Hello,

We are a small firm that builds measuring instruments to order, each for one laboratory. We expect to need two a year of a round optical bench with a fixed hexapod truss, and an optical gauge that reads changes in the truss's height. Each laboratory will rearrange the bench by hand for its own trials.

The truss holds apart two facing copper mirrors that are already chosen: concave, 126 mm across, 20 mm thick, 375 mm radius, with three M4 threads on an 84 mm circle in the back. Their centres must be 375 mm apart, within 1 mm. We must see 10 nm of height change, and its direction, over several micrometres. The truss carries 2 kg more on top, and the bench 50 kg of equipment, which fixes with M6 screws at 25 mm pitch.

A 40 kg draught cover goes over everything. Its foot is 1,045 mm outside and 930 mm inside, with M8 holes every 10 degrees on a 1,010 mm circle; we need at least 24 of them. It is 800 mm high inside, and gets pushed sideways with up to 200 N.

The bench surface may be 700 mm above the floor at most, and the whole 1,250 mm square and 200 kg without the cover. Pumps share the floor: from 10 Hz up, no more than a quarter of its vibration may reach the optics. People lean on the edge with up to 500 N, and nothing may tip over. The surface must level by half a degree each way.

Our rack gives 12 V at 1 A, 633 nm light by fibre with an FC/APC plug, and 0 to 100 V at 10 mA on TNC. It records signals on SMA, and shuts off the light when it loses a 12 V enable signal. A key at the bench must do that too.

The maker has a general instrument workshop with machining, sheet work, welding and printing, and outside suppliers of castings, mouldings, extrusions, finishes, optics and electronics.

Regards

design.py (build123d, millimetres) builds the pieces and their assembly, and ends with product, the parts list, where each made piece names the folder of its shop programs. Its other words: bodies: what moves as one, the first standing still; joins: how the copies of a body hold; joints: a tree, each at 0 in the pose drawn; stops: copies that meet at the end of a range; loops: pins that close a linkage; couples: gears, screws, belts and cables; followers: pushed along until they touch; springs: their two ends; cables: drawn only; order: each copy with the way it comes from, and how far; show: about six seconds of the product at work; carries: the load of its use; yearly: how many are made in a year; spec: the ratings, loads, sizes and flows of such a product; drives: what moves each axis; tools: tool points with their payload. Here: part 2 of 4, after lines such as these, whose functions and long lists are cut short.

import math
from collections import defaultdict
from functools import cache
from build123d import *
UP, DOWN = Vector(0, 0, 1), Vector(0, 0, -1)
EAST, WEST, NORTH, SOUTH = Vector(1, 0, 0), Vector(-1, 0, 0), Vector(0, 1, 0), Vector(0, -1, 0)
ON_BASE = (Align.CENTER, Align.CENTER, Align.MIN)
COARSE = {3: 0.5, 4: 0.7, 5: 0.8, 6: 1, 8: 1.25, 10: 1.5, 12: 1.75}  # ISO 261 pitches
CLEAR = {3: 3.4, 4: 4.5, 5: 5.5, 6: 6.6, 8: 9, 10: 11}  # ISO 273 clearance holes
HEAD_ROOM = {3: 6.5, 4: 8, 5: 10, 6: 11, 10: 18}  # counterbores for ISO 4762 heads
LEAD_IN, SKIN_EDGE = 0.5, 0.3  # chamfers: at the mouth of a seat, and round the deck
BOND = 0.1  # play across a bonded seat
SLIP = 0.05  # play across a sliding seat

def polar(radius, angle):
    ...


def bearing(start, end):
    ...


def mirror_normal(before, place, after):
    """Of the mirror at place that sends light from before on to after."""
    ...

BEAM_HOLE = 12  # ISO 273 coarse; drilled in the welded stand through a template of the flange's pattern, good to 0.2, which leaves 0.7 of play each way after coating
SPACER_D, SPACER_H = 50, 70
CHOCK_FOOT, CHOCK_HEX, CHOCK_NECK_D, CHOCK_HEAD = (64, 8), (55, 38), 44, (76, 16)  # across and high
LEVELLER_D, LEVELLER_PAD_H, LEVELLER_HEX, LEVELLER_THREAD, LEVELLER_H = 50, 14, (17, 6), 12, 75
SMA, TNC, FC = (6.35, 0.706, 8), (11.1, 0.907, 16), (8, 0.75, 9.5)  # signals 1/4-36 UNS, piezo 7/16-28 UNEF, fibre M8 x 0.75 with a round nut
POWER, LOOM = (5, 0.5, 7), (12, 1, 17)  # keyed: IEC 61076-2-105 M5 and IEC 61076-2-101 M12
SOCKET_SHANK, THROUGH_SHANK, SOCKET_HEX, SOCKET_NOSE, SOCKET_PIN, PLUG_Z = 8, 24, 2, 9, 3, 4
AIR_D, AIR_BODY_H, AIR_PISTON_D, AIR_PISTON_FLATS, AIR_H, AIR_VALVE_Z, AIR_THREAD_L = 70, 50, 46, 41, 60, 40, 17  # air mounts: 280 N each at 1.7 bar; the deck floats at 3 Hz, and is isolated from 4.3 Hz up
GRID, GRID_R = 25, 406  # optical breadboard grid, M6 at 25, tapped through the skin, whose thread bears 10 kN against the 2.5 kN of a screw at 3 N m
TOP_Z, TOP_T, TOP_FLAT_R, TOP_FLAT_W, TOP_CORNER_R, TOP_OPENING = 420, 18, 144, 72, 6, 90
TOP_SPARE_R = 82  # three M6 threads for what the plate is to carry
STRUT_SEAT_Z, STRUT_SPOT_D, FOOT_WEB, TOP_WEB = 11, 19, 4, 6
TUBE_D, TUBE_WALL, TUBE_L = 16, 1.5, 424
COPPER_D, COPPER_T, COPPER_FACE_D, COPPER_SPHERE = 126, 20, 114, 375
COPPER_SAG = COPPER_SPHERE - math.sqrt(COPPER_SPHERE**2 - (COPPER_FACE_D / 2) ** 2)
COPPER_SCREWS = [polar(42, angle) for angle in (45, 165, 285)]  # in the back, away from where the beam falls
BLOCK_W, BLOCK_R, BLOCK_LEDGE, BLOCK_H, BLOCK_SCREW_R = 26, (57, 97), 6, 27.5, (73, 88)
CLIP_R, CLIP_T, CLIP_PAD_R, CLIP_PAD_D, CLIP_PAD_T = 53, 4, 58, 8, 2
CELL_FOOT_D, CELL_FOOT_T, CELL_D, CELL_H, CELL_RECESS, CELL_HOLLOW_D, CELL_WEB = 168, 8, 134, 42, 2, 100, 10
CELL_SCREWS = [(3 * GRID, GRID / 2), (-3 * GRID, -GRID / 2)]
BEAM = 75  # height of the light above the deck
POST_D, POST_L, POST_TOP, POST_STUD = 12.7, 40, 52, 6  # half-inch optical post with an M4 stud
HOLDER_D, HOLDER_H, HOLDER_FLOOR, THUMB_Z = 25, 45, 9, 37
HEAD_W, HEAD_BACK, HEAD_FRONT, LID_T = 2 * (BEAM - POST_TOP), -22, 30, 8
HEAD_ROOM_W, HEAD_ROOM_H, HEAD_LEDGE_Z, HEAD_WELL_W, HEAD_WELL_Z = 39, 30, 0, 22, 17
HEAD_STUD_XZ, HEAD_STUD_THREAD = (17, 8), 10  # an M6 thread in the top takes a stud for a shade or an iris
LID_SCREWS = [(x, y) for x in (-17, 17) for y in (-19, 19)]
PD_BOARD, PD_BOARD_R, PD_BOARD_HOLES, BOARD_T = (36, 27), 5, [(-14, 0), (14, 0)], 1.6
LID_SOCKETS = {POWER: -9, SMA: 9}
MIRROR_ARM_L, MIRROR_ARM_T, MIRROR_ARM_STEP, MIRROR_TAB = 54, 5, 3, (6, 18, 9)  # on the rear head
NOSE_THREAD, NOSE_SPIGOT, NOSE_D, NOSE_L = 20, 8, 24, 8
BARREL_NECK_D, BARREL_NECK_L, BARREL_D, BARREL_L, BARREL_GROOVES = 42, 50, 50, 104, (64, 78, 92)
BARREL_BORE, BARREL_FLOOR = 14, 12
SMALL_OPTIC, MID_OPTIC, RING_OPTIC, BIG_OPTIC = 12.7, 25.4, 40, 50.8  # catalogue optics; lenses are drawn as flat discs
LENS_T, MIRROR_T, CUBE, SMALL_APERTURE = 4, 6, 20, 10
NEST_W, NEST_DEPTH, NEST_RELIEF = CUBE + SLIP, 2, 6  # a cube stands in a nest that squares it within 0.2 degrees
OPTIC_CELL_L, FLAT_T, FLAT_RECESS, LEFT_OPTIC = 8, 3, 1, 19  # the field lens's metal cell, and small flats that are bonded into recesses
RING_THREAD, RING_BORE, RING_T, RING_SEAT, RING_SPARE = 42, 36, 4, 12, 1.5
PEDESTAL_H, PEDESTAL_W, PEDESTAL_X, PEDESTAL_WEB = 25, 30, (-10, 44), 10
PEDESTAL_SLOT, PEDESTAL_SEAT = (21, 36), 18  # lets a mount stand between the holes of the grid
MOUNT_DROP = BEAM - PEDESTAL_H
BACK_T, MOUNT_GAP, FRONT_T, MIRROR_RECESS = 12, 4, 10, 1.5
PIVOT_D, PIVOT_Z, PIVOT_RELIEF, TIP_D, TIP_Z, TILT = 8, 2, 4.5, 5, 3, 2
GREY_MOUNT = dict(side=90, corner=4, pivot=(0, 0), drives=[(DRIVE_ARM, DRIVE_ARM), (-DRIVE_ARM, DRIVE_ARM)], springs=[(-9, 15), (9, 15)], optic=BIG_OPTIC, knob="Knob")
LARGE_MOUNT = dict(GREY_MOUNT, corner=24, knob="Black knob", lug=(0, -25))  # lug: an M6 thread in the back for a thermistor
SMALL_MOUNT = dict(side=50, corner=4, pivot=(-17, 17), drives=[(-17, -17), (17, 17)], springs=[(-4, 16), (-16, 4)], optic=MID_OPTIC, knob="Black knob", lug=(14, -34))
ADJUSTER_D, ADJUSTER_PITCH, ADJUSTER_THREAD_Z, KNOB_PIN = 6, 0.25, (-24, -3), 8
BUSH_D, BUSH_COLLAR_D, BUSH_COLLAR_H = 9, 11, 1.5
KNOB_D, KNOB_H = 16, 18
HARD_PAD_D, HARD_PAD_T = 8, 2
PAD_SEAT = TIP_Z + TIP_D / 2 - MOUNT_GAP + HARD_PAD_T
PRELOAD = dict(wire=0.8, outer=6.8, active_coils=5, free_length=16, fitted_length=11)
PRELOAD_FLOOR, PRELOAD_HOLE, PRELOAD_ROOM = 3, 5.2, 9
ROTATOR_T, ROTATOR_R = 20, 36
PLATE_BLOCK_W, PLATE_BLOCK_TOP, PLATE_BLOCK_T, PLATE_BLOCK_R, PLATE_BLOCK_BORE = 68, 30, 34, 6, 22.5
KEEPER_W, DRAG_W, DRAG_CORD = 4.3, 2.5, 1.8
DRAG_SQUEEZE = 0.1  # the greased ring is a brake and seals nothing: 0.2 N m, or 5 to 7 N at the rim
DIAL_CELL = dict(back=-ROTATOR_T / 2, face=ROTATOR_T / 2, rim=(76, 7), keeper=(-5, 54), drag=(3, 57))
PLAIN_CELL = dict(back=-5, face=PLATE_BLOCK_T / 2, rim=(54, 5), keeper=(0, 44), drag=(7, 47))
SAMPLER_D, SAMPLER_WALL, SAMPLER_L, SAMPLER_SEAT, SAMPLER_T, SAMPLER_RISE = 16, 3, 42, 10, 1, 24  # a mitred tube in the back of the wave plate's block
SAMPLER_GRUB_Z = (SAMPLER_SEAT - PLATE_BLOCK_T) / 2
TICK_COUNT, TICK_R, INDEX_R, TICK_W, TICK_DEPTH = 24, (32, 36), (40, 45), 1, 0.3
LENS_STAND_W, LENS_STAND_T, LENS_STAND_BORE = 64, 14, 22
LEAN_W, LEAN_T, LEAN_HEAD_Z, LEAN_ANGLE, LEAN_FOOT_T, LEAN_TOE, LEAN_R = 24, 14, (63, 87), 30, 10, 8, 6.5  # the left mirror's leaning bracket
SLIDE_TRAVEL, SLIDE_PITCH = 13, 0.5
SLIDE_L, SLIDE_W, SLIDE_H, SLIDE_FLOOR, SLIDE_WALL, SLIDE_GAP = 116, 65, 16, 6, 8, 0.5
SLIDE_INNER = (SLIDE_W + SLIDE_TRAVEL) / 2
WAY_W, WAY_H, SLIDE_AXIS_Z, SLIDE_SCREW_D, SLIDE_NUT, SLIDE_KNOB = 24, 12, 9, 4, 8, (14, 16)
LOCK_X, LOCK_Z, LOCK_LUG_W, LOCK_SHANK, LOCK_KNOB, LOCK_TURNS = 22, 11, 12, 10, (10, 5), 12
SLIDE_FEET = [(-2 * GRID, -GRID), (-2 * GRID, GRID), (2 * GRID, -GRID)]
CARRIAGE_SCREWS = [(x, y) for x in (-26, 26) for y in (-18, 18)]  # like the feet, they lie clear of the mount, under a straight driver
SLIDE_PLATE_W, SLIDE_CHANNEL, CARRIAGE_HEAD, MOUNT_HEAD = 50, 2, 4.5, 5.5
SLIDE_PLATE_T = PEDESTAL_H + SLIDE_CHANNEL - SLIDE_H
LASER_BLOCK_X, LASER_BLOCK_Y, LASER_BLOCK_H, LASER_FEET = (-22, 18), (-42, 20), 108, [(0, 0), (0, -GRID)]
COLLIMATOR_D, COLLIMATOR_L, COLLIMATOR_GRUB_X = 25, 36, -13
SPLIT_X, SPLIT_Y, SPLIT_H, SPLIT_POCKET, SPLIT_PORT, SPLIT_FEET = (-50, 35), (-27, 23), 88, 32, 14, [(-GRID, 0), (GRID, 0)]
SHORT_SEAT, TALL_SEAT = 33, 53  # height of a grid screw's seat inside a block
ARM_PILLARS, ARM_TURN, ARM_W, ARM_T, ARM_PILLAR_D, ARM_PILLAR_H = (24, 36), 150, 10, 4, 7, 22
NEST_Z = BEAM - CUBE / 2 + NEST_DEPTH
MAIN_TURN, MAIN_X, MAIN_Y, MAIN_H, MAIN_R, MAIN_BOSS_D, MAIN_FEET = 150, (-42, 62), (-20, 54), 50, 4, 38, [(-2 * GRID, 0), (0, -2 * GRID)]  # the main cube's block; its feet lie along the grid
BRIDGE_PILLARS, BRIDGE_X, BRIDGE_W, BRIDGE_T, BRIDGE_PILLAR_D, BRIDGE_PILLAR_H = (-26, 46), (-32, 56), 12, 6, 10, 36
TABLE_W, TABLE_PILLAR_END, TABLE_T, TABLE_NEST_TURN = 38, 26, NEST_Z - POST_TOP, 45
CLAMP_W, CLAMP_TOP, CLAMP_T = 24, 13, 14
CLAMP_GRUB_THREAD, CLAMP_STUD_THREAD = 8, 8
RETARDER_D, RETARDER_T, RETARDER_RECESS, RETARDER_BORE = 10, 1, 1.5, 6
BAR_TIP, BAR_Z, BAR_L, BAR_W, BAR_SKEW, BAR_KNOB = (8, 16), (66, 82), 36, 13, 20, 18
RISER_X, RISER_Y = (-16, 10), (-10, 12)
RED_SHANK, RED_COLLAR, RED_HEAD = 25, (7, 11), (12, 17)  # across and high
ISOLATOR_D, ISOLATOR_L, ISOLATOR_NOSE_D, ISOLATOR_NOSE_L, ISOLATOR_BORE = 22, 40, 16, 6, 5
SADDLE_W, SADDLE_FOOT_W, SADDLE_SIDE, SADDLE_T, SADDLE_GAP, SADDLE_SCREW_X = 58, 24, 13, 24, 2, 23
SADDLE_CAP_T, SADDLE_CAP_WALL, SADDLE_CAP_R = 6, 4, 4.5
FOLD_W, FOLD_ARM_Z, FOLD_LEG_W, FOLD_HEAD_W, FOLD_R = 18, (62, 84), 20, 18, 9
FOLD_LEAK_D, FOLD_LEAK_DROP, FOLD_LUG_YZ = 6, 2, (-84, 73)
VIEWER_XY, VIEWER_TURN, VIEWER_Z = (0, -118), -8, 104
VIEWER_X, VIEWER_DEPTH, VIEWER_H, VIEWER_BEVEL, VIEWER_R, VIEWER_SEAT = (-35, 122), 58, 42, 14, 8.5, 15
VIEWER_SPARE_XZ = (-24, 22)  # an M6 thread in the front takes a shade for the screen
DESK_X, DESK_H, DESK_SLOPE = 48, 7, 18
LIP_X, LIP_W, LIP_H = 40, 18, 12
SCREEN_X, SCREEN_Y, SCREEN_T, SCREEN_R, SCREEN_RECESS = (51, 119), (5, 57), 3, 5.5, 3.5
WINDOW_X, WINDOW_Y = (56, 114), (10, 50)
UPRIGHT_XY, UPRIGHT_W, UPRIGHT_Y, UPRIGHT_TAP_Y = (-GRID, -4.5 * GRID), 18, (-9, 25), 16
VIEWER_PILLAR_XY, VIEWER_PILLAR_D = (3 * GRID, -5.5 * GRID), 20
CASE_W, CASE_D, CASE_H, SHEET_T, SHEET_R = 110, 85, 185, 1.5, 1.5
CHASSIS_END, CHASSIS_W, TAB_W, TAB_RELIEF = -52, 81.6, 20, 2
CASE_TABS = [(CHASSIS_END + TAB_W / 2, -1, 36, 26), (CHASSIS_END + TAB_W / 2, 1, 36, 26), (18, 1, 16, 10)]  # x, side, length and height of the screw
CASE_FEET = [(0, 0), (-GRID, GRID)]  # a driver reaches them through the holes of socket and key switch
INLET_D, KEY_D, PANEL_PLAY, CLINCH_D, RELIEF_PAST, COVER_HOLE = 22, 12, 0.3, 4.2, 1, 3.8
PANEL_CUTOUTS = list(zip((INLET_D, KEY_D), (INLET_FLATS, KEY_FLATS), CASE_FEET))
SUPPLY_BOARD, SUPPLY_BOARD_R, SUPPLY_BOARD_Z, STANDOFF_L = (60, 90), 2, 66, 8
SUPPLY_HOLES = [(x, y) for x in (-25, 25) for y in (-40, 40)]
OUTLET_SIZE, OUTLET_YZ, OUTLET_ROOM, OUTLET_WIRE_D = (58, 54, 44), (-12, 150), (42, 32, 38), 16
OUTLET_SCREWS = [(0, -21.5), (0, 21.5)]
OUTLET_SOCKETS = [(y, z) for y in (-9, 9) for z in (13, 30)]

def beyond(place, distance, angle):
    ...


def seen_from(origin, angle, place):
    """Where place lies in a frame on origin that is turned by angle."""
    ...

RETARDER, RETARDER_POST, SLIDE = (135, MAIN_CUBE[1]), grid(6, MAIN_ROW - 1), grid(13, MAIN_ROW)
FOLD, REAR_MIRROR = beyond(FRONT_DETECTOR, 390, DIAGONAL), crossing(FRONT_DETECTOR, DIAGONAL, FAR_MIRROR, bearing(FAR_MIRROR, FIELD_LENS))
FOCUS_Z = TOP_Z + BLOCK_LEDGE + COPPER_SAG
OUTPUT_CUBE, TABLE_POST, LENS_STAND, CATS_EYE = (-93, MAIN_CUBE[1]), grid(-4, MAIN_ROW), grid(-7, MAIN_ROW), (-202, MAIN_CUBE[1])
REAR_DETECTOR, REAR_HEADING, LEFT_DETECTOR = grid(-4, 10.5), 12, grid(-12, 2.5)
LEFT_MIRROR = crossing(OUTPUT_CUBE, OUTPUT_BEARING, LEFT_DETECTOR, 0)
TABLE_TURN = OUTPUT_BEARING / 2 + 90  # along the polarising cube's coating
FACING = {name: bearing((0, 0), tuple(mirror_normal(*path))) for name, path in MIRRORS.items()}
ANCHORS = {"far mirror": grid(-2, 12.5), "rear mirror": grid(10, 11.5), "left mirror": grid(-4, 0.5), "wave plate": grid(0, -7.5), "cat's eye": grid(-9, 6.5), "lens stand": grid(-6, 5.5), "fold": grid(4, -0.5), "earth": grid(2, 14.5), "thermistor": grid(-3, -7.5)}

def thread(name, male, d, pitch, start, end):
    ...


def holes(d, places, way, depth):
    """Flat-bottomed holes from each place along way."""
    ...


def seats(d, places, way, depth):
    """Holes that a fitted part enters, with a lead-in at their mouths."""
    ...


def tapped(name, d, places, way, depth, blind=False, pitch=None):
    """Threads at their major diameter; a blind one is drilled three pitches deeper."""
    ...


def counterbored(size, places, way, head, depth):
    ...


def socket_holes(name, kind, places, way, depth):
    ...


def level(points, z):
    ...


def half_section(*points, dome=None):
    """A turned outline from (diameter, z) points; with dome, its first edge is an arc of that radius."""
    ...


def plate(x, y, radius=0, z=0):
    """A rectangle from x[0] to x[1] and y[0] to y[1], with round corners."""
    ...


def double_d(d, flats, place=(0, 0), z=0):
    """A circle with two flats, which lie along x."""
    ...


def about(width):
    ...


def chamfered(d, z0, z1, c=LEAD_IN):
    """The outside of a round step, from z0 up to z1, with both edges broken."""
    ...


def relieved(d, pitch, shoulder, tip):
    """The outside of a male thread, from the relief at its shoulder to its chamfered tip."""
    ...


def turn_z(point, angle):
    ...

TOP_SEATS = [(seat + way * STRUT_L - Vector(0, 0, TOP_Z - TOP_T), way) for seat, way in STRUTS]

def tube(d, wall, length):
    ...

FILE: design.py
def make_top_plate():
    corners = [tuple(turn_z((TOP_FLAT_R, side * TOP_FLAT_W / 2, 0), angle))[:2] for angle in (60, 180, 300) for side in (-1, 1)]
    with BuildPart() as part:
        with BuildSketch() as outline:
            Polygon(*corners, align=None)
            fillet(outline.vertices(), TOP_CORNER_R)
            Circle(TOP_OPENING / 2, mode=Mode.SUBTRACT)
        extrude(amount=TOP_T)
        tapped("Top plate", 4, level([polar(r, 120 * k) for k in range(3) for r in BLOCK_SCREW_R], TOP_T), DOWN, 12, blind=True)
        tapped("Top plate", 6, level([polar(TOP_SPARE_R, angle) for angle in (60, 180, 300)], TOP_T), DOWN, 12, blind=True)
        for place, way in TOP_SEATS:
            holes(TUBE_D + BOND, [place], -way, TOP_T)
            holes(CLEAR[5], [place], way, TOP_WEB)
            holes(HEAD_ROOM[5], [place + way * TOP_WEB], way, TOP_T)
    return part.part


def make_copper_mirror():
    with BuildPart() as part:
        revolve(half_section((0, COPPER_T - COPPER_SAG), (COPPER_FACE_D, COPPER_T), *chamfered(COPPER_D, 0, COPPER_T)[::-1], (0, 0), dome=-COPPER_SPHERE), Axis.Z)
        tapped("Copper mirror", 4, level(COPPER_SCREWS, 0), UP, 8, blind=True)
    return part.part


def make_mirror_block():
    with BuildPart() as part:
        extrude(plate(BLOCK_R, about(BLOCK_W), 1), BLOCK_H)
        holes(COPPER_D + 2 * BOND, [(0, 0, BLOCK_LEDGE)], UP, BLOCK_H)
        holes(CLEAR[4], [(r, 0, BLOCK_H) for r in BLOCK_SCREW_R], DOWN, BLOCK_H)
    return part.part


def make_mirror_clip():
    with BuildPart() as part:
        extrude(plate((CLIP_R, BLOCK_R[1]), about(BLOCK_W), 2), CLIP_T)
        holes(CLEAR[4], [(r, 0, CLIP_T) for r in BLOCK_SCREW_R], DOWN, CLIP_T)
    return part.part


def make_mirror_cell():
    floor, recess = CELL_H - CELL_RECESS, COPPER_D + BOND
    with BuildPart() as part:
        revolve(half_section((CELL_HOLLOW_D, 0), *chamfered(CELL_FOOT_D, 0, CELL_FOOT_T), (CELL_D, CELL_FOOT_T), (CELL_D, CELL_H - LEAD_IN), (CELL_D - 1, CELL_H), (recess + 2 * LEAD_IN, CELL_H), (recess, CELL_H - LEAD_IN), (recess, floor),
                             (0, floor), (0, floor - CELL_WEB), (CELL_HOLLOW_D, floor - CELL_WEB)), Axis.Z)
        holes(CLEAR[4], level(COPPER_SCREWS, floor), DOWN, CELL_WEB)
        holes(CLEAR[6], level(CELL_SCREWS, CELL_FOOT_T), DOWN, CELL_FOOT_T)
    return part.part


# Posts

def make_post_holder():
    with BuildPart() as part:
        revolve(half_section((0, 0), *chamfered(HOLDER_D, 0, HOLDER_H), (0, HOLDER_H)), Axis.Z)
        seats(POST_D + SLIP, [(0, 0, HOLDER_H)], DOWN, HOLDER_H - HOLDER_FLOOR)
        tapped("Post holder", 6, [(0, 0, 0)], UP, HOLDER_FLOOR)
        tapped("Post holder", 6, [(HOLDER_D / 2, 0, THUMB_Z)], WEST, HOLDER_D / 2 - 4)
    return part.part


def make_post():
    with BuildPart() as part:
        revolve(half_section((0, -POST_L), *chamfered(POST_D, -POST_L, 0), (0, 0)), Axis.Z)
        tapped("Post", 4, [(0, 0, 0)], DOWN, POST_STUD + 2, blind=True)
    return part.part


def make_thumbscrew(name, size, shank, d, height):
    with BuildPart() as part:
        revolve(half_section((0, 0), *relieved(size, COARSE[size], shank, 0)[::-1], *chamfered(d, shank, shank + height), (0, shank + height)), Axis.Z)
    thread(name, True, size, COARSE[size], (0, 0, 0), (0, 0, shank - 2 * COARSE[size]))
    return part.part


# Detector heads

def make_detector_housing():
    name = "Detector housing"
    with BuildPart() as part:
        extrude(plate(about(HEAD_W), about(HEAD_W), 2, HEAD_BACK), HEAD_FRONT - HEAD_BACK)
        extrude(plate(about(HEAD_ROOM_W), about(HEAD_ROOM_H), 5.5, HEAD_BACK), HEAD_LEDGE_Z - HEAD_BACK, mode=Mode.SUBTRACT)
        extrude(plate(about(HEAD_WELL_W), about(HEAD_ROOM_H), 5.5, HEAD_LEDGE_Z), HEAD_WELL_Z - HEAD_LEDGE_Z, mode=Mode.SUBTRACT)
        tapped(name, NOSE_THREAD, [(0, 0, HEAD_FRONT)], DOWN, HEAD_FRONT - HEAD_WELL_Z, pitch=1)
        tapped(name, 3, level(LID_SCREWS, HEAD_BACK), UP, 8, blind=True)
        tapped(name, 3, level(PD_BOARD_HOLES, HEAD_LEDGE_Z), UP, 6, blind=True)
        tapped(name, 4, [(0, -HEAD_W / 2, 0)], NORTH, (HEAD_W - HEAD_ROOM_H) / 2)
        tapped(name, 6, [(HEAD_STUD_XZ[0], HEAD_W / 2, HEAD_STUD_XZ[1])], SOUTH, HEAD_STUD_THREAD, blind=True)
    return part.part


def make_detector_lid():
    with BuildPart() as part:
        extrude(plate(about(HEAD_W), about(HEAD_W), 2), LID_T)
        counterbored(3, level(LID_SCREWS, LID_T), DOWN, 2, LID_T)
        for kind, x in LID_SOCKETS.items():
            socket_holes("Detector lid", kind, [(x, 0, LID_T)], DOWN, LID_T)
    return part.part


ARM_FACE = Location((MIRROR_ARM_L, 0, 0), (0, 0, FACING["arm mirror"] - REAR_HEADING))


def make_mirror_arm():
    """Lies on the rear head, squared by a step against its front; x runs along the head's axis, and a tab at the tip holds the mirror on that axis."""
    top, (thickness, width, drop) = HEAD_W / 2, MIRROR_TAB
    tip = [tuple((ARM_FACE * Pos(FLAT_RECESS - FLAT_T - thickness, y)).position)[:2] for y in about(width)[::-1]]
    with BuildPart() as part:
        with BuildSketch(Plane.XY.offset(-drop)) as outline:
            Polygon((HEAD_BACK, -top), (HEAD_FRONT, -top), *tip, (HEAD_FRONT, top), (HEAD_BACK, top), align=None)
            fillet(outline.vertices(), 2)
        extrude(amount=drop + top + MIRROR_ARM_T)
        with Locations(ARM_FACE * Pos(FLAT_RECESS - FLAT_T, 0, top - MIRROR_ARM_STEP)):
            Box(3 * HEAD_W, 3 * HEAD_W, HEAD_W, align=(Align.MIN, Align.CENTER, Align.MAX), mode=Mode.SUBTRACT)
        extrude(plate((HEAD_BACK, HEAD_FRONT), about(HEAD_W)), top, mode=Mode.SUBTRACT)
        holes(SMALL_OPTIC + BOND, [(ARM_FACE * Pos(-FLAT_T, 0)).position], turn_z(EAST, ARM_FACE.orientation.Z), FLAT_RECESS)
        holes(CLEAR[6], [(*HEAD_STUD_XZ[::-1], top)], UP, MIRROR_ARM_T)
    return part.part


def bare_board(size, radius, places, screw):
    with BuildPart() as part:
        extrude(plate(about(size[0]), about(size[1]), radius), BOARD_T)
        holes(screw + 0.2, level(places, 0), UP, BOARD_T)
    return part.part


def make_detector_board():
    return bare_board(PD_BOARD, PD_BOARD_R, PD_BOARD_HOLES, 3)


def make_detector_nose():
    with BuildPart() as part:
        revolve(half_section((SMALL_APERTURE, -NOSE_SPIGOT), *relieved(NOSE_THREAD, 1, 0, -NOSE_SPIGOT)[::-1], *chamfered(NOSE_D, 0, NOSE_L), (SMALL_APERTURE, NOSE_L)), Axis.Z)
        seats(SMALL_OPTIC + BOND, [(0, 0, NOSE_L)], DOWN, LENS_T + 1)
    thread("Detector nose", True, NOSE_THREAD, 1, (0, 0, -NOSE_SPIGOT), (0, 0, -2))
    return part.part


def lens_seat(name, mouth):
    """The inside of a cell for a 40 optic and its threaded ring, from the mouth down to the shoulder; the ring meets the optic before its thread ends."""
    floor, thread_end = mouth - RING_SEAT, mouth - RING_SEAT + LENS_T - RING_SPARE
    thread(name, False, RING_THREAD, 1, (0, 0, mouth), (0, 0, thread_end))
    return (RING_THREAD, mouth), (RING_THREAD, thread_end), (RING_OPTIC + BOND, thread_end), (RING_OPTIC + BOND, floor), (RING_BORE, floor)


def make_lens_barrel():
    grooves = [point for z in BARREL_GROOVES for point in ((BARREL_D, z), (BARREL_D - 2, z), (BARREL_D - 2, z + 2), (BARREL_D, z + 2))]
    with BuildPart() as part:
        revolve(half_section((BARREL_BORE, -NOSE_SPIGOT), *relieved(NOSE_THREAD, 1, 0, -NOSE_SPIGOT)[::-1], (BARREL_NECK_D - 1, 0), (BARREL_NECK_D, LEAD_IN), (BARREL_NECK_D, BARREL_NECK_L), (BARREL_D, BARREL_NECK_L + 4),
                             *grooves, (BARREL_D, BARREL_L - 1), (BARREL_D - 2, BARREL_L), *lens_seat("Lens barrel", BARREL_L), (RING_BORE, BARREL_FLOOR), (BARREL_BORE, BARREL_FLOOR)), Axis.Z)
    thread("Lens barrel", True, NOSE_THREAD, 1, (0, 0, -NOSE_SPIGOT), (0, 0, -2))
    return part.part


def make_retaining_ring():
    with BuildPart() as part:
        revolve(half_section((RING_BORE, 0), *chamfered(RING_THREAD, 0, RING_T, 0.6), (RING_BORE, RING_T)), Axis.Z)
        with Locations((0, 0, RING_T - 1)):
            Box(RING_THREAD + 2, 2, 1, align=ON_BASE, mode=Mode.SUBTRACT)  # for the ring spanner
    thread("Retaining ring", True, RING_THREAD, 1, (0, 0, 0), (0, 0, RING_T))
    return part.part


# Mirror mounts

def make_pedestal():
    with BuildPart() as part:
        extrude(plate(PEDESTAL_X, about(PEDESTAL_W), 8), PEDESTAL_H)
        counterbored(5, [(0, 0, 0)], UP, PEDESTAL_H - PEDESTAL_WEB, PEDESTAL_H)
        for width, z in ((HEAD_ROOM[6], PEDESTAL_SEAT), (CLEAR[6], 0)):
            with BuildSketch(Plane.XY.offset(z)), Locations((sum(PEDESTAL_SLOT) / 2, 0)):
                SlotCenterToCenter(PEDESTAL_SLOT[1] - PEDESTAL_SLOT[0], width)
            extrude(amount=PEDESTAL_H, mode=Mode.SUBTRACT)
    return part.part


def cone_depth(ball, centre_above):
    """Depth of a 90 degree cone or groove in which a ball's centre stands so far above the face."""
    return ball / 2 * math.sqrt(2) - centre_above


PIVOT_CONE, TIP_GROOVE = cone_depth(PIVOT_D, PIVOT_Z), cone_depth(TIP_D, MOUNT_GAP - TIP_Z)


def fixed_plate(name, mount):
    side = mount["side"]
    with BuildPart() as part:
        extrude(plate(about(side), (-MOUNT_DROP, side / 2), mount["corner"], -BACK_T), BACK_T)
        with Locations((*mount["pivot"], -PIVOT_CONE)):
            Cone(0, PIVOT_CONE, PIVOT_CONE, align=ON_BASE, mode=Mode.SUBTRACT)
        holes(PIVOT_RELIEF, level([mount["pivot"]], 0), DOWN, PIVOT_RELIEF)
        holes(BUSH_D, level(mount["drives"], -BACK_T), UP, BACK_T)
        holes(PRELOAD_ROOM, level(mount["springs"], -BACK_T), UP, BACK_T - PRELOAD_FLOOR)
        holes(PRELOAD_HOLE, level(mount["springs"], -BACK_T), UP, BACK_T)
        tapped(name, 5, [(0, -MOUNT_DROP, -BACK_T / 2)], NORTH, 12, blind=True)
        if "lug" in mount:
            tapped(name, 6, [(*mount["lug"], 0)], DOWN, BACK_T)
    return part.part


def tilting_plate(name, mount):
    with BuildPart() as part:
        extrude(plate(about(mount["side"]), about(mount["side"]), mount["corner"]), FRONT_T)
        with Locations(mount["pivot"]):
            Cone(PIVOT_CONE, 0, PIVOT_CONE, align=ON_BASE, mode=Mode.SUBTRACT)
        holes(PIVOT_RELIEF, level([mount["pivot"]], 0), UP, PIVOT_RELIEF)
        seats(HARD_PAD_D + BOND, level(mount["drives"], 0), UP, PAD_SEAT)
        seats(mount["optic"] + BOND, [(0, 0, FRONT_T)], DOWN, MIRROR_RECESS)
        tapped(name, 4, level(mount["springs"], 0), UP, FRONT_T)
    return part.part


def make_grey_fixed_plate():
    return fixed_plate("Grey fixed plate", GREY_MOUNT)


def make_grey_tilting_plate():
    return tilting_plate("Grey tilting plate", GREY_MOUNT)


def make_large_fixed_plate():
    return fixed_plate("Large fixed plate", LARGE_MOUNT)


def make_large_tilting_plate():
    return tilting_plate("Large tilting plate", LARGE_MOUNT)


def make_small_fixed_plate():
    return fixed_plate("Small fixed plate", SMALL_MOUNT)


def make_small_tilting_plate():
    return tilting_plate("Small tilting plate", SMALL_MOUNT)


def make_adjuster():
    """A screw with a hardened ball end, about the ball's centre, and a knurled pin for the knob behind its thread."""
    back, front = ADJUSTER_THREAD_Z
    with BuildPart() as part:
        revolve(half_section((0, TIP_D / 2), (TIP_D, 0), (TIP_D, front), (ADJUSTER_D, front - LEAD_IN), (ADJUSTER_D, back), (TIP_D, back), (TIP_D, back - KNOB_PIN + LEAD_IN), (TIP_D - 1, back - KNOB_PIN),
                             (0, back - KNOB_PIN), dome=TIP_D / 2), Axis.Z)
    thread("Adjuster", True, ADJUSTER_D, ADJUSTER_PITCH, (0, 0, front), (0, 0, back))
    return part.part


def make_adjuster_bush():
    d = BUSH_D - SLIP
    with BuildPart() as part:
        revolve(half_section((0, -BUSH_COLLAR_H), (BUSH_COLLAR_D, -BUSH_COLLAR_H), (BUSH_COLLAR_D, 0), (d, 0), (d, BACK_T - LEAD_IN), (d - 1, BACK_T), (0, BACK_T)), Axis.Z)
        tapped("Adjuster bush", ADJUSTER_D, [(0, 0, BACK_T)], DOWN, BACK_T + BUSH_COLLAR_H, pitch=ADJUSTER_PITCH)
    return part.part


def make_knob():
    with BuildPart() as part:
        revolve(half_section((0, 0), (KNOB_D - 6, 0), (KNOB_D - 6, 4), (KNOB_D, 7), (KNOB_D, KNOB_H - 1), (KNOB_D - 2, KNOB_H), (0, KNOB_H)), Axis.Z)
        holes(TIP_D + SLIP, [(0, 0, 0)], UP, KNOB_PIN + 1)
    return part.part


def make_preload_spring():
    return tube(PRELOAD["outer"], PRELOAD["wire"], PRELOAD["fitted_length"])


LEAN_SCREW = seen_from(LEFT_MIRROR, FACING["left mirror"], ANCHORS["left mirror"])


def make_leaning_bracket():
    """Leans out from its foot, between the struts, to hold the left mirror; the mirror's face stands over the origin and looks along x."""
    (low, top), front, toe = LEAN_HEAD_Z, FLAT_RECESS - FLAT_T, LEAN_SCREW[0] - LEAN_TOE
    lean = math.tan(math.radians(LEAN_ANGLE))
    knees = [(front - LEAN_T, top - LEAN_T), (front - LEAN_T - (top - LEAN_T - LEAN_FOOT_T) * lean, LEAN_FOOT_T)]
    with BuildPart() as part:
        with BuildSketch(Plane.XZ) as side:
            Polygon((toe, 0), (front - low * lean, 0), (front, low), (front, top), (front - LEAN_T, top), *knees, (toe, LEAN_FOOT_T), align=None)
            fillet([side.vertices().sort_by_distance(knee)[0] for knee in knees], LEAN_R)
        extrude(amount=LEAN_W / 2, both=True)
        holes(LEFT_OPTIC + BOND, [(front, 0, BEAM)], WEST, FLAT_RECESS)
        holes(CLEAR[6], [(*LEAN_SCREW, 0)], UP, LEAN_FOOT_T)
    return part.part


# Rotation mounts and lens holders

def ticks(radii, count, z):
    with BuildSketch(Plane.XY.offset(z)) as marks:
        with PolarLocations(sum(radii) / 2, count, start_angle=90):
            SlotCenterToCenter(radii[1] - radii[0], TICK_W)
    return marks.sketch


def journal(cell):
    return cell["drag"][1] + 2 * (DRAG_CORD - DRAG_SQUEEZE)


def make_rotator_body():
    with BuildPart() as part:
        extrude(plate(about(2 * MOUNT_DROP), about(2 * MOUNT_DROP), ROTATOR_R), ROTATOR_T / 2, both=True)
        seats(journal(DIAL_CELL), [(0, 0, ROTATOR_T / 2)], DOWN, ROTATOR_T)
        extrude(ticks(INDEX_R, 1, ROTATOR_T / 2), -TICK_DEPTH, mode=Mode.SUBTRACT)
        tapped("Rotator body", 5, [(0, -MOUNT_DROP, 0)], NORTH, 12, blind=True)
        tapped("Rotator body", 4, [(0, MOUNT_DROP, DIAL_CELL["keeper"][0])], SOUTH, MOUNT_DROP - journal(DIAL_CELL) / 2 + 1)
    return part.part


def cell_section(name, cell):
    d, back, face, (rim, height) = journal(cell) - SLIP, cell["back"], cell["face"], cell["rim"]
    grooves = [point for (z, root), w in ((cell["keeper"], KEEPER_W), (cell["drag"], DRAG_W)) for point in ((d, z - w / 2), (root, z - w / 2), (root, z + w / 2), (d, z + w / 2))]
    return half_section((RING_BORE, back), (d - 1, back), (d, back + LEAD_IN), *grooves, (d, face), *chamfered(rim, face, face + height), *lens_seat(name, face + height))


def make_rotator_cell():
    with BuildPart() as part:
        revolve(cell_section("Rotator cell", DIAL_CELL), Axis.Z)
        extrude(ticks(TICK_R, TICK_COUNT, DIAL_CELL["face"] + DIAL_CELL["rim"][1]), -TICK_DEPTH, mode=Mode.SUBTRACT)
    return part.part

def make_plate_block():
    """Holds the half-wave plate's cell in its front, and the sampler's tube in its back."""
    name, face = "Plate block", PLATE_BLOCK_T / 2
    with BuildPart() as part:
        extrude(plate(about(PLATE_BLOCK_W), (-MOUNT_DROP, PLATE_BLOCK_TOP), PLATE_BLOCK_R), face, both=True)
        seats(journal(PLAIN_CELL), [(0, 0, face)], DOWN, PLATE_BLOCK_BORE)
        holes(SAMPLER_D - 2 * SAMPLER_WALL, [(0, 0, -face)], UP, PLATE_BLOCK_T)
        seats(SAMPLER_D + 2 * BOND, [(0, 0, -face)], UP, SAMPLER_SEAT)
        tapped(name, 5, [(0, -MOUNT_DROP, 0)], NORTH, 12, blind=True)
        tapped(name, 4, [(PLATE_BLOCK_W / 2, 0, PLAIN_CELL["keeper"][0])], WEST, (PLATE_BLOCK_W - journal(PLAIN_CELL)) / 2 + 1)
        tapped(name, 4, [(0, PLATE_BLOCK_TOP, SAMPLER_GRUB_Z)], SOUTH, PLATE_BLOCK_TOP - SAMPLER_D / 2 + 1)
    return part.part


def make_plate_cell():
    with BuildPart() as part:
        revolve(cell_section("Plate cell", PLAIN_CELL), Axis.Z)
    return part.part


SAMPLER_MITRE = Location((0, 0, SAMPLER_L), (0, 45, 0))


def make_sampler_tube():
    with BuildPart() as part:
        add(tube(SAMPLER_D, SAMPLER_WALL, SAMPLER_L + SAMPLER_D))
        split(bisect_by=Plane(SAMPLER_MITRE), keep=Keep.BOTTOM)
    return part.part


def make_lens_stand():
    with BuildPart() as part:
        with BuildSketch():
            Circle(LENS_STAND_W / 2)
            Rectangle(LENS_STAND_W, MOUNT_DROP, align=(Align.CENTER, Align.MAX))
            Circle(LENS_STAND_BORE / 2, mode=Mode.SUBTRACT)
        extrude(amount=LENS_STAND_T / 2, both=True)
        seats(MID_OPTIC + BOND, [(0, 0, LENS_STAND_T / 2)], DOWN, LENS_T + 1)
        tapped("Lens stand", 5, [(0, -MOUNT_DROP, 0)], NORTH, 12, blind=True)
    return part.part


def make_lens_clamp():
    with BuildPart() as part:
        extrude(plate(about(CLAMP_W), (POST_TOP - BEAM, CLAMP_TOP), 2), CLAMP_T / 2, both=True)
        holes(SMALL_APERTURE, [(0, 0, CLAMP_T / 2)], DOWN, CLAMP_T)
        seats(SMALL_OPTIC + BOND, [(0, 0, CLAMP_T / 2)], DOWN, (CLAMP_T + OPTIC_CELL_L) / 2)
        tapped("Lens clamp", 4, [(0, CLAMP_TOP, 0)], SOUTH, CLAMP_GRUB_THREAD)
        tapped("Lens clamp", 4, [(0, POST_TOP - BEAM, 0)], NORTH, CLAMP_STUD_THREAD, blind=True)
    return part.part


BAR_KNEE = (-BAR_TIP[0] / 2, -BAR_TIP[1] / 2)
BAR_SCREW = beyond(beyond(BAR_KNEE, BAR_KNOB, BAR_SKEW - 90), BAR_W / 2, BAR_SKEW)


def make_retarder_bar():
    """The beam runs along x over the origin, square through its tip."""
    (left, half), (under, top), end = (BAR_KNEE[0], BAR_TIP[1] / 2), BAR_Z, beyond(BAR_KNEE, BAR_L, BAR_SKEW - 90)
    with BuildPart() as part:
        with BuildSketch(Plane.XY.offset(under)) as outline:
            Polygon((-left, half), (left, half), BAR_KNEE, end, beyond(end, BAR_W, BAR_SKEW), align=None)
            fillet(outline.vertices(), 1)
        extrude(amount=top - under)
        holes(RETARDER_BORE, [(left, 0, BEAM)], EAST, 2 * BAR_W)
        holes(RETARDER_D + BOND, [(left, 0, BEAM)], EAST, RETARDER_RECESS)
        holes(CLEAR[4], [(*BAR_SCREW, top)], DOWN, top - under)
    return part.part


def make_retarder_riser():
    height = BAR_Z[0] - POST_TOP
    with BuildPart() as part:
        extrude(plate(RISER_X, RISER_Y, 5), height)
        tapped("Retarder riser", 4, [(0, 0, 0)], UP, 8, blind=True)
        tapped("Retarder riser", 4, [Vector(RETARDER) + BAR_SCREW - RETARDER_POST + UP * height], DOWN, height)
    return part.part


def make_isolator_saddle():
    top = -SADDLE_GAP / 2
    half = [(SADDLE_FOOT_W / 2, POST_TOP - BEAM), (SADDLE_W / 2, top - SADDLE_SIDE), (SADDLE_W / 2, top)]
    with BuildPart() as part:
        with BuildSketch():
            Polygon(*half, *[(-x, y) for x, y in half[::-1]], align=None)
            Circle(ISOLATOR_D / 2, mode=Mode.SUBTRACT)
        extrude(amount=SADDLE_T / 2, both=True)
        tapped("Isolator saddle", 4, [(x, top, 0) for x in about(2 * SADDLE_SCREW_X)], SOUTH, 10, blind=True)
        tapped("Isolator saddle", 4, [(0, POST_TOP - BEAM, 0)], NORTH, 7.5, blind=True)
    return part.part


def make_isolator_cap():
    under, hump = SADDLE_GAP / 2, ISOLATOR_D / 2 + SADDLE_CAP_WALL
    with BuildPart() as part:
        with BuildSketch() as side:
            Circle(hump)
            add(plate(about(SADDLE_W), (-hump, under)), mode=Mode.SUBTRACT)
            add(plate(about(SADDLE_W), (under, under + SADDLE_CAP_T)))
            fillet(side.vertices().sort_by_distance((0, hump))[:2], SADDLE_CAP_R)
            Circle(ISOLATOR_D / 2, mode=Mode.SUBTRACT)
        extrude(amount=SADDLE_T / 2, both=True)
        holes(CLEAR[4], [(x, under, 0) for x in about(2 * SADDLE_SCREW_X)], NORTH, SADDLE_CAP_T)
    return part.part


# Path slide

def make_slide_base():
    # The preloaded rails and rollers are drawn as one plain way, and the spring that takes the play out of the nut is left out
    with BuildPart() as part:
        extrude(plate(about(SLIDE_L), about(SLIDE_W), 3), SLIDE_FLOOR)
        extrude(plate(about(2 * SLIDE_INNER), about(WAY_W)), WAY_H)
        for wall in ((-SLIDE_INNER - SLIDE_WALL, -SLIDE_INNER), (SLIDE_INNER, SLIDE_L / 2)):
            extrude(plate(wall, about(WAY_W)), SLIDE_H)
        lug, outside = [LOCK_X + x for x in about(LOCK_LUG_W)], -SLIDE_W / 2 - SLIDE_WALL
        extrude(plate(lug, (outside, 0)), SLIDE_FLOOR)
        extrude(plate(lug, (outside, -SLIDE_W / 2 - SLIDE_GAP)), SLIDE_H)
        holes(CLEAR[6], level(SLIDE_FEET, SLIDE_FLOOR), DOWN, SLIDE_FLOOR)
        holes(SLIDE_SCREW_D + SLIP, [(SLIDE_L / 2, 0, SLIDE_AXIS_Z)], WEST, SLIDE_L / 2 + SLIDE_TRAVEL)
        extrude(plate(about(SLIDE_NUT + SLIDE_TRAVEL + 2 * SLIDE_GAP), about(SLIDE_NUT + 2 * SLIDE_GAP), z=SLIDE_AXIS_Z - SLIDE_NUT / 2 - SLIDE_GAP), WAY_H, mode=Mode.SUBTRACT)
        tapped("Slide base", 4, [(LOCK_X, outside, LOCK_Z)], NORTH, SLIDE_WALL - SLIDE_GAP)
    return part.part


def make_carriage():
    under = SLIDE_FLOOR + SLIDE_GAP
    with BuildPart() as part:
        extrude(plate(about(SLIDE_W), about(SLIDE_W), 1, under), SLIDE_H - under)
        Box(SLIDE_W, WAY_W, WAY_H, align=ON_BASE, mode=Mode.SUBTRACT)
        with Locations((0, 0, SLIDE_AXIS_Z)):
            Box(SLIDE_NUT, SLIDE_NUT, SLIDE_NUT)
        holes(SLIDE_SCREW_D + SLIP, [(SLIDE_NUT / 2, 0, SLIDE_AXIS_Z)], WEST, SLIDE_NUT)
        tapped("Carriage", 4, level(CARRIAGE_SCREWS, SLIDE_H), DOWN, SLIDE_H - under)
    return part.part


def make_slide_screw():
    d, height = SLIDE_KNOB
    tip = SLIDE_GAP - SLIDE_L / 2 - SLIDE_TRAVEL
    with BuildPart() as part:
        revolve(half_section((0, tip), (SLIDE_SCREW_D, tip), (SLIDE_SCREW_D, 0), *chamfered(d, 0, height), (0, height)), Axis.Z)
    return part.part


def make_slide_plate():
    """Its channel squares the reference mirror's mount, which comes off the stage with it."""
    with BuildPart() as part:
        extrude(plate(about(SLIDE_W), about(SLIDE_PLATE_W), 2), SLIDE_PLATE_T)
        extrude(plate(about(BACK_T + BOND), about(SLIDE_W), z=SLIDE_PLATE_T), -SLIDE_CHANNEL, mode=Mode.SUBTRACT)
        counterbored(5, [(0, 0, 0)], UP, MOUNT_HEAD, SLIDE_PLATE_T)
        counterbored(4, level(CARRIAGE_SCREWS, SLIDE_PLATE_T), DOWN, CARRIAGE_HEAD, SLIDE_PLATE_T)
    return part.part


# Blocks and viewer

def make_laser_block():
    with BuildPart() as part:
        extrude(plate(LASER_BLOCK_X, LASER_BLOCK_Y), LASER_BLOCK_H)
        counterbored(6, level(LASER_FEET, LASER_BLOCK_H), DOWN, LASER_BLOCK_H - TALL_SEAT, LASER_BLOCK_H)
        seats(COLLIMATOR_D + SLIP, [(LASER_BLOCK_X[0], -GRID, BEAM)], EAST, LASER_BLOCK_X[1] - LASER_BLOCK_X[0])
        tapped("Laser block", 4, [(COLLIMATOR_GRUB_X, -GRID, LASER_BLOCK_H)], DOWN, LASER_BLOCK_H - BEAM - COLLIMATOR_D / 2 + 1)
    return part.part


def nest_corners(top, angle):
    return [turn_z((x, y, top), angle) for x in about(NEST_W) for y in about(NEST_W)]


def cube_nest(top, angle=0):
    """A square seat with a lead-in, and its corners drilled free."""
    for width, depth, taper in ((NEST_W, NEST_DEPTH, 0), (NEST_W + 2 * LEAD_IN, LEAD_IN, 45)):
        with BuildSketch(Plane.XY.offset(top)) as square:
            Rectangle(width, width, rotation=angle)
        extrude(square.sketch, -depth, taper=taper, mode=Mode.SUBTRACT)
    holes(NEST_RELIEF, nest_corners(top, angle), DOWN, NEST_DEPTH)


def make_pickoff_block():
    with BuildPart() as part:
        extrude(plate(SPLIT_X, SPLIT_Y), SPLIT_H)
        extrude(plate(about(SPLIT_POCKET), about(SPLIT_POCKET), 4.5, NEST_Z), SPLIT_H, mode=Mode.SUBTRACT)
        cube_nest(NEST_Z)
        holes(SPLIT_PORT, [(SPLIT_X[0], 0, BEAM)], EAST, SPLIT_X[1] - SPLIT_X[0])
        holes(SPLIT_PORT, [(0, SPLIT_Y[1], BEAM)], SOUTH, SPLIT_Y[1])
        counterbored(6, level(SPLIT_FEET, SPLIT_H), DOWN, SPLIT_H - SHORT_SEAT, SPLIT_H)
        tapped("Pickoff block", 3, level([polar(r, ARM_TURN) for r in ARM_PILLARS], SPLIT_H), DOWN, 11, blind=True)
    return part.part


def make_splitter_block():
    """The main cube stands free on its boss, under a bridge that runs along x."""
    with BuildPart() as part:
        extrude(plate(MAIN_X, MAIN_Y, MAIN_R), MAIN_H)
        Cylinder(MAIN_BOSS_D / 2, NEST_Z, align=ON_BASE)
        cube_nest(NEST_Z, -MAIN_TURN)
        counterbored(6, [turn_z((*foot, MAIN_H), -MAIN_TURN) for foot in MAIN_FEET], DOWN, MAIN_H - SHORT_SEAT, MAIN_H)
        tapped("Splitter block", 5, [(x, 0, MAIN_H) for x in BRIDGE_PILLARS], DOWN, 11, blind=True)
    return part.part


def make_bridge_bar():
    with BuildPart() as part:
        extrude(plate(BRIDGE_X, about(BRIDGE_W), 2), BRIDGE_T)
        holes(CLEAR[5], [(x, 0, BRIDGE_T) for x in BRIDGE_PILLARS], DOWN, BRIDGE_T)
        tapped("Bridge bar", 4, [(0, 0, BRIDGE_T)], DOWN, BRIDGE_T)
    return part.part


def make_bridge_pillar():
    return tube(BRIDGE_PILLAR_D, (BRIDGE_PILLAR_D - CLEAR[5]) / 2, BRIDGE_PILLAR_H)


def make_prism_table():
    with BuildPart() as part:
        with BuildSketch():
            SlotCenterPoint((TABLE_PILLAR_END / 2, 0), (0, 0), TABLE_W)
        extrude(amount=TABLE_T)
        cube_nest(TABLE_T, -TABLE_NEST_TURN)
        tapped("Prism table", 4, [(*seen_from(OUTPUT_CUBE, TABLE_TURN, TABLE_POST), 0)], UP, 7.5, blind=True)
        tapped("Prism table", 3, [(x, 0, TABLE_T) for x in ARM_PILLARS], DOWN, TABLE_T)
    return part.part


def make_clamp_arm():
    with BuildPart() as part:
        extrude(plate((-ARM_W / 2, ARM_PILLARS[1] + ARM_W / 2), about(ARM_W), 3), ARM_T)
        holes(CLEAR[3], [(x, 0, ARM_T) for x in ARM_PILLARS], DOWN, ARM_T)
        tapped("Clamp arm", 4, [(0, 0, ARM_T)], DOWN, ARM_T)
    return part.part


def make_arm_pillar():
    return tube(ARM_PILLAR_D, (ARM_PILLAR_D - CLEAR[3]) / 2, ARM_PILLAR_H)


FOLD_TURN, FOLD_REACH = bearing(FOLD, ANCHORS["fold"]) + 90, math.dist(FOLD, ANCHORS["fold"])
FOLD_NORMAL = turn_z(mirror_normal((*REAR_MIRROR, BEAM), (*FOLD, BEAM), (0, 0, FOCUS_Z)), -FOLD_TURN)
FOLD_FACE = Plane(origin=(0, 0, BEAM), x_dir=NORTH.cross(FOLD_NORMAL), z_dir=FOLD_NORMAL).location


def fold_side():
    (low, top), (outer, inner) = FOLD_ARM_Z, [y - FOLD_REACH for y in about(FOLD_LEG_W)]
    with BuildSketch(Plane.YZ) as side:
        Polygon((outer, 0), (inner, 0), (inner, low), (FOLD_HEAD_W / 2, low), (FOLD_HEAD_W / 2, top), (outer, top), align=None)
        fillet(side.vertices().sort_by_distance((inner, low))[0], FOLD_R)
    return side.sketch


def make_fold_bracket():
    """Reaches in over the lower copper mirror from the side; the beam comes nearly along -x and meets the fold plate over the origin."""
    top = FOLD_ARM_Z[1]
    with BuildPart() as part:
        extrude(fold_side(), FOLD_W / 2, both=True)
        holes(FOLD_LEAK_D, [(-FOLD_W / 2, 0, BEAM - FOLD_LEAK_DROP)], EAST, FOLD_W)
        with Locations(FOLD_FACE * Pos(0, -FOLD_HEAD_W / 2, FLAT_RECESS - FLAT_T)):
            Box(3 * FOLD_W, 2 * FOLD_HEAD_W, 2 * FOLD_W, align=(Align.CENTER, Align.MIN, Align.MIN), mode=Mode.SUBTRACT)
        with Locations(FOLD_FACE * Pos(0, 0, -FLAT_T)):
            Cylinder((SMALL_OPTIC + BOND) / 2, FLAT_RECESS, align=ON_BASE, mode=Mode.SUBTRACT)
        counterbored(6, [(0, -FOLD_REACH, top)], DOWN, top - TALL_SEAT, top)
        tapped("Fold bracket", 6, [(-FOLD_W / 2, *FOLD_LUG_YZ)], EAST, 12, blind=True)  # for a thermistor
    return part.part


DESK = Location((0, 0, DESK_H), (DESK_SLOPE, 0, 0))
VIEWER_SCREWS = [seen_from(VIEWER_XY, VIEWER_TURN, place) for place in (beyond(UPRIGHT_XY, UPRIGHT_TAP_Y, VIEWER_TURN + 90), VIEWER_PILLAR_XY)]


def make_viewer_block():
    left, right = VIEWER_X
    with BuildPart() as part:
        with BuildSketch() as outline:
            Polygon((left, 0), (LIP_X, 0), (LIP_X, -LIP_W), (right, -LIP_W), (right, VIEWER_DEPTH), (left, VIEWER_DEPTH), align=None)
            fillet(outline.vertices().sort_by_distance((LIP_X, 0))[0], VIEWER_R)
            fillet(outline.vertices().group_by(Axis.X)[-1], 4)
            add(plate(WINDOW_X, WINDOW_Y, SCREEN_R), mode=Mode.SUBTRACT)
        extrude(amount=VIEWER_H)
        chamfer(part.edges().filter_by(Axis.Y).group_by(Axis.Z)[-1].sort_by(Axis.X)[0], VIEWER_BEVEL)
        extrude(plate(VIEWER_X, (-LIP_W, 0), z=LIP_H), VIEWER_H, mode=Mode.SUBTRACT)
        extrude(DESK * plate((DESK_X, right + 2 * VIEWER_R), (0, VIEWER_DEPTH + 3 * VIEWER_R), VIEWER_R), 2 * VIEWER_H, mode=Mode.SUBTRACT)
        extrude(DESK * plate(SCREEN_X, SCREEN_Y, SCREEN_R), -SCREEN_RECESS, mode=Mode.SUBTRACT)
        for place, top, seat_z in zip(VIEWER_SCREWS, (VIEWER_H, LIP_H), (VIEWER_SEAT, LIP_H - 6)):
            counterbored(6, [(*place, top)], DOWN, top - seat_z, top)
        tapped("Viewer block", 6, [(VIEWER_SPARE_XZ[0], 0, VIEWER_SPARE_XZ[1])], NORTH, 7, blind=True)
    return part.part


def make_viewer_pillar():
    with BuildPart() as part:
        revolve(half_section((0, 0), *chamfered(VIEWER_PILLAR_D, 0, VIEWER_Z), (0, VIEWER_Z)), Axis.Z)
        tapped("Viewer pillar", 6, [(0, 0, 0)], UP, 12, blind=True)
        tapped("Viewer pillar", 6, [(0, 0, VIEWER_Z)], DOWN, 12, blind=True)
    return part.part


def make_viewer_upright():
    with BuildPart() as part:
        extrude(plate(about(UPRIGHT_W), UPRIGHT_Y), VIEWER_Z)
        counterbored(6, [(0, 0, VIEWER_Z)], DOWN, VIEWER_Z - TALL_SEAT, VIEWER_Z)
        tapped("Viewer upright", 6, [(0, UPRIGHT_TAP_Y, VIEWER_Z)], DOWN, 12, blind=True)
    return part.part


# Grey supply box

def folded(plane, corner, ends):
    """The section of one fold on plane, from its outside corner to the u and the v where its legs end."""
    ways = [math.copysign(1, end - start) for start, end in zip(corner, ends)]
    with BuildSketch(plane) as section:
        for inset, radius, mode in ((0, SHEET_R + SHEET_T, Mode.ADD), (SHEET_T, SHEET_R, Mode.SUBTRACT)):
            with Locations(tuple(start + way * (inset + CASE_H) for start, way in zip(corner, ways))):
                RectangleRounded(2 * CASE_H, 2 * CASE_H, radius, mode=mode)
        with Locations(ends):
            Rectangle(2 * CASE_H, 2 * CASE_H, align=[Align.MAX if way > 0 else Align.MIN for way in ways], mode=Mode.INTERSECT)
    return section.sketch


CASE_INSIDE = CASE_D / 2 - SHEET_T
COVER_SCREWS = [(x, side, z) for x, side, _, screw in CASE_TABS for z in (screw, CASE_H - screw)]
STANDOFF_YZ = [(x, SUPPLY_BOARD_Z + y) for x, y in SUPPLY_HOLES]
OUTLET_SCREW_YZ = [(OUTLET_YZ[0] + x, OUTLET_YZ[1] + y) for x, y in OUTLET_SCREWS]


def make_case_chassis():
    corner = SHEET_R + SHEET_T
    with BuildPart() as part:
        for z in (0, CASE_H):
            extrude(folded(Plane.XZ, (CASE_W / 2, z), (CHASSIS_END, CASE_H / 2)), CHASSIS_W / 2, both=True)
        for x, side, length, _ in CASE_TABS:
            with Locations((x, side * CASE_INSIDE, 0)):
                Box(TAB_W + 2 * TAB_RELIEF, 2 * (corner + RELIEF_PAST), 3 * CASE_H, mode=Mode.SUBTRACT)
            for z, tip in ((0, length), (CASE_H, CASE_H - length)):
                extrude(folded(Plane.YZ.offset(x), (side * CASE_INSIDE, z), (0, tip)), TAB_W / 2, both=True)
        for x, side, z in COVER_SCREWS:
            holes(CLINCH_D, [(x, side * CASE_INSIDE, z)], NORTH * -side, SHEET_T)
        holes(CLEAR[6], level(CASE_FEET, 0), UP, SHEET_T)
        for d, flats, place in PANEL_CUTOUTS:
            extrude(double_d(d + PANEL_PLAY, flats + PANEL_PLAY, place, CASE_H), SHEET_T, DOWN, mode=Mode.SUBTRACT)
        for d, places in ((CLINCH_D, STANDOFF_YZ), (CLEAR[4], OUTLET_SCREW_YZ), (OUTLET_WIRE_D, [OUTLET_YZ])):
            holes(d, [(CASE_W / 2, y, z) for y, z in places], WEST, SHEET_T)
    return part.part


def make_case_cover():
    with BuildPart() as part:
        extrude(folded(Plane.XY, (-CASE_W / 2, -CASE_D / 2), (CASE_W / 2, CHASSIS_W / 2)), CASE_H, UP)
        holes(COVER_HOLE, [(x, -CASE_D / 2, z) for x, side, z in COVER_SCREWS if side < 0], NORTH, SHEET_T)
    return part.part


def make_case_back():
    with BuildPart() as part:
        extrude(plate(about(CASE_W), (0, CASE_H)), SHEET_T)
        holes(COVER_HOLE, [(x, z, 0) for x, side, z in COVER_SCREWS if side > 0], UP, SHEET_T)
    return part.part


def make_supply_board():
    return bare_board(SUPPLY_BOARD, SUPPLY_BOARD_R, SUPPLY_HOLES, 3)


def make_outlet_block():
    with BuildPart() as part:
        extrude(plate(about(OUTLET_SIZE[0]), about(OUTLET_SIZE[1]), 3), OUTLET_SIZE[2])
        extrude(plate(about(OUTLET_ROOM[0]), about(OUTLET_ROOM[1]), 5.5), OUTLET_ROOM[2], mode=Mode.SUBTRACT)
        tapped("Outlet block", 4, level(OUTLET_SCREWS, 0), UP, 10, blind=True)
        socket_holes("Outlet block", POWER, [(-OUTLET_SIZE[0] / 2, y, z) for y, z in OUTLET_SOCKETS], EAST, SOCKET_SHANK + 1)
    return part.part



def hexagon(across, z=0):
    with BuildSketch(Plane.XY.offset(z)) as outline:
        RegularPolygon(across / 2, 6, major_radius=False)
    return outline.sketch


CAP_HEADS = {3: (5.5, 2.5), 4: (7, 3), 5: (8.5, 4), 6: (10, 5), 8: (13, 6), 10: (16, 8)}  # ISO 4762: head and key


def make_cap_screw(size, length):
    head, key = CAP_HEADS[size]
    with BuildPart() as part:
        revolve(half_section((0, -length), (size * 0.8, -length), (size, size * 0.1 - length), (size, 0), (head, 0), (head, size * 0.9), (head - size * 0.17, size), (0, size)), Axis.Z)
        extrude(hexagon(key, size * 0.45), size, mode=Mode.SUBTRACT)
    return part.part


def make_set_screw(size, length):
    with BuildPart() as part:
        revolve(half_section((0, -length), (size * 0.8, -length), (size, size * 0.1 - length), (size, 0), (0, 0)), Axis.Z)
        extrude(hexagon(size / 2), -size * 0.6, mode=Mode.SUBTRACT)
    return part.part


def make_nut(size, across, height):
    with BuildPart() as part:
        extrude(hexagon(across), height)
        revolve(half_section((size, 0), *chamfered(across * 1.16, 0, height, height * 0.185), (size, height)), Axis.Z, mode=Mode.INTERSECT)
    return part.part


def make_turned(*points):
    with BuildPart() as part:
        revolve(half_section(*points), Axis.Z)
    return part.part


def make_disc(d, height):
    return make_turned((0, 0), (d, 0), (d, height), (0, height))


def make_dowel(d, length):
    return make_turned((0, 0), *chamfered(d, 0, length, d / 10), (0, length))


def make_slab(length, width, height):
    with BuildPart() as part:
        Box(length, width, height, align=ON_BASE)
    return part.part


def make_pivot_ball():
    with BuildPart() as part:
        Sphere(PIVOT_D / 2)
    return part.part


def make_vee_pad():
    with BuildPart() as part:
        Cylinder(HARD_PAD_D / 2, PAD_SEAT, align=ON_BASE)
        with BuildSketch(Plane.YZ):
            Polygon((-TIP_GROOVE, 0), (TIP_GROOVE, 0), (0, TIP_GROOVE), align=None)
        extrude(amount=HARD_PAD_D, both=True, mode=Mode.SUBTRACT)
    return part.part


def make_air_mount():
    # Body, diaphragm and captive piston are one solid
    bead = (AIR_D + AIR_PISTON_D) / 2
    with BuildPart() as part:
        revolve(half_section((0, 0), *chamfered(AIR_D, 0, AIR_BODY_H, 1), (bead, AIR_BODY_H), (bead - 4, AIR_BODY_H + 3), (AIR_PISTON_D, AIR_BODY_H + 3), (AIR_PISTON_D, AIR_H), (0, AIR_H)), Axis.Z)
        with Locations(*[(side * (AIR_PISTON_FLATS + AIR_PISTON_D) / 2, 0, AIR_BODY_H + 3) for side in (-1, 1)]):
            Box(AIR_PISTON_D, AIR_PISTON_D, AIR_H, align=ON_BASE, mode=Mode.SUBTRACT)  # for the spanner, which spares the diaphragm
        with Locations(Plane(origin=(0, 0, AIR_VALVE_Z), z_dir=NORTH)):
            Cylinder(3.8, AIR_D / 2 + 18, align=ON_BASE)  # tyre valve
        for z, way in ((0, UP), (AIR_H, DOWN)):
            tapped("Air mount", 10, [(0, 0, z)], way, AIR_THREAD_L)
    return part.part


def make_levelling_foot():
    # The swivel between pad and stem is left out
    d, (across, height) = LEVELLER_THREAD, LEVELLER_HEX
    with BuildPart() as part:
        revolve(half_section((0, 0), (LEVELLER_D, 0), (LEVELLER_D, 4), (across + 4, LEVELLER_PAD_H), (d, LEVELLER_PAD_H), (d, LEVELLER_H - 1), (d - 2, LEVELLER_H), (0, LEVELLER_H)), Axis.Z)
        extrude(hexagon(across, LEVELLER_PAD_H), height)
    thread("Levelling foot", True, d, COARSE[d], (0, 0, LEVELLER_H), (0, 0, LEVELLER_PAD_H + height))
    return part.part


def make_collimator():
    # The screws in its back shift the beam 1 and tilt it 2 degrees each way, and are then locked; lens and tilting cell are left out
    with BuildPart() as part:
        revolve(half_section((0, -SOCKET_NOSE), (FC[0], -SOCKET_NOSE), (FC[0], 0), *chamfered(COLLIMATOR_D, 0, COLLIMATOR_L), (0, COLLIMATOR_L)), Axis.Z)
        holes(SMALL_APERTURE, [(0, 0, COLLIMATOR_L)], DOWN, LENS_T)
        holes(2.5, level([polar(9, 60 * k) for k in range(6)], 0), UP, 2)
    thread("Collimator", True, *FC[:2], (0, 0, -SOCKET_NOSE), (0, 0, 0))
    return part.part


def make_isolator():
    # The rotator rod and the polarisers in its bore are left out
    face, nose = ISOLATOR_L / 2, ISOLATOR_L / 2 + ISOLATOR_NOSE_L
    with BuildPart() as part:
        revolve(half_section((ISOLATOR_BORE, -nose), (ISOLATOR_NOSE_D, -nose), (ISOLATOR_NOSE_D, -face), *chamfered(ISOLATOR_D, -face, face, 1), (ISOLATOR_NOSE_D, face), (ISOLATOR_NOSE_D, nose), (ISOLATOR_BORE, nose)), Axis.Z)
    return part.part


def make_viewer_screen():
    with BuildPart() as part:
        with BuildSketch():
            add(plate(SCREEN_X, SCREEN_Y, SCREEN_R))
            offset(amount=-2 * BOND)
        extrude(amount=SCREEN_T)
    return part.part


def make_red_thumbscrew():
    (collar, collar_h), (head, head_h) = RED_COLLAR, RED_HEAD
    thread("Red thumbscrew", True, 4, COARSE[4], (0, 0, -RED_SHANK), (0, 0, 0))
    return make_turned((0, -RED_SHANK), (3, -RED_SHANK), (4, LEAD_IN - RED_SHANK), (4, 0), (collar, 0), (collar, collar_h), *chamfered(head, collar_h, collar_h + head_h, 1.5), (0, collar_h + head_h))


def make_chock_body():
    # The fine thread between its foot and its hexagon is left out
    (foot, foot_h), (across, hex_h), top = CHOCK_FOOT, CHOCK_HEX, SPACER_H - CHOCK_HEAD[1]
    with BuildPart() as part:
        revolve(half_section((0, 0), *chamfered(foot, 0, foot_h, 1), (CHOCK_NECK_D, foot_h), (CHOCK_NECK_D, top), (0, top)), Axis.Z)
        with Locations((0, 0, (foot_h + top - hex_h) / 2)):
            add(make_nut(BEAM_HOLE, across, hex_h))
        holes(BEAM_HOLE, [(0, 0, 0)], UP, top)
    return part.part


def make_chock_head():
    # Its ball seat is drawn flat
    d, height = CHOCK_HEAD
    return make_turned((BEAM_HOLE, 0), (CHOCK_NECK_D, 0), (d, height / 3), (d, height - 1), (d - 2, height), (BEAM_HOLE, height))
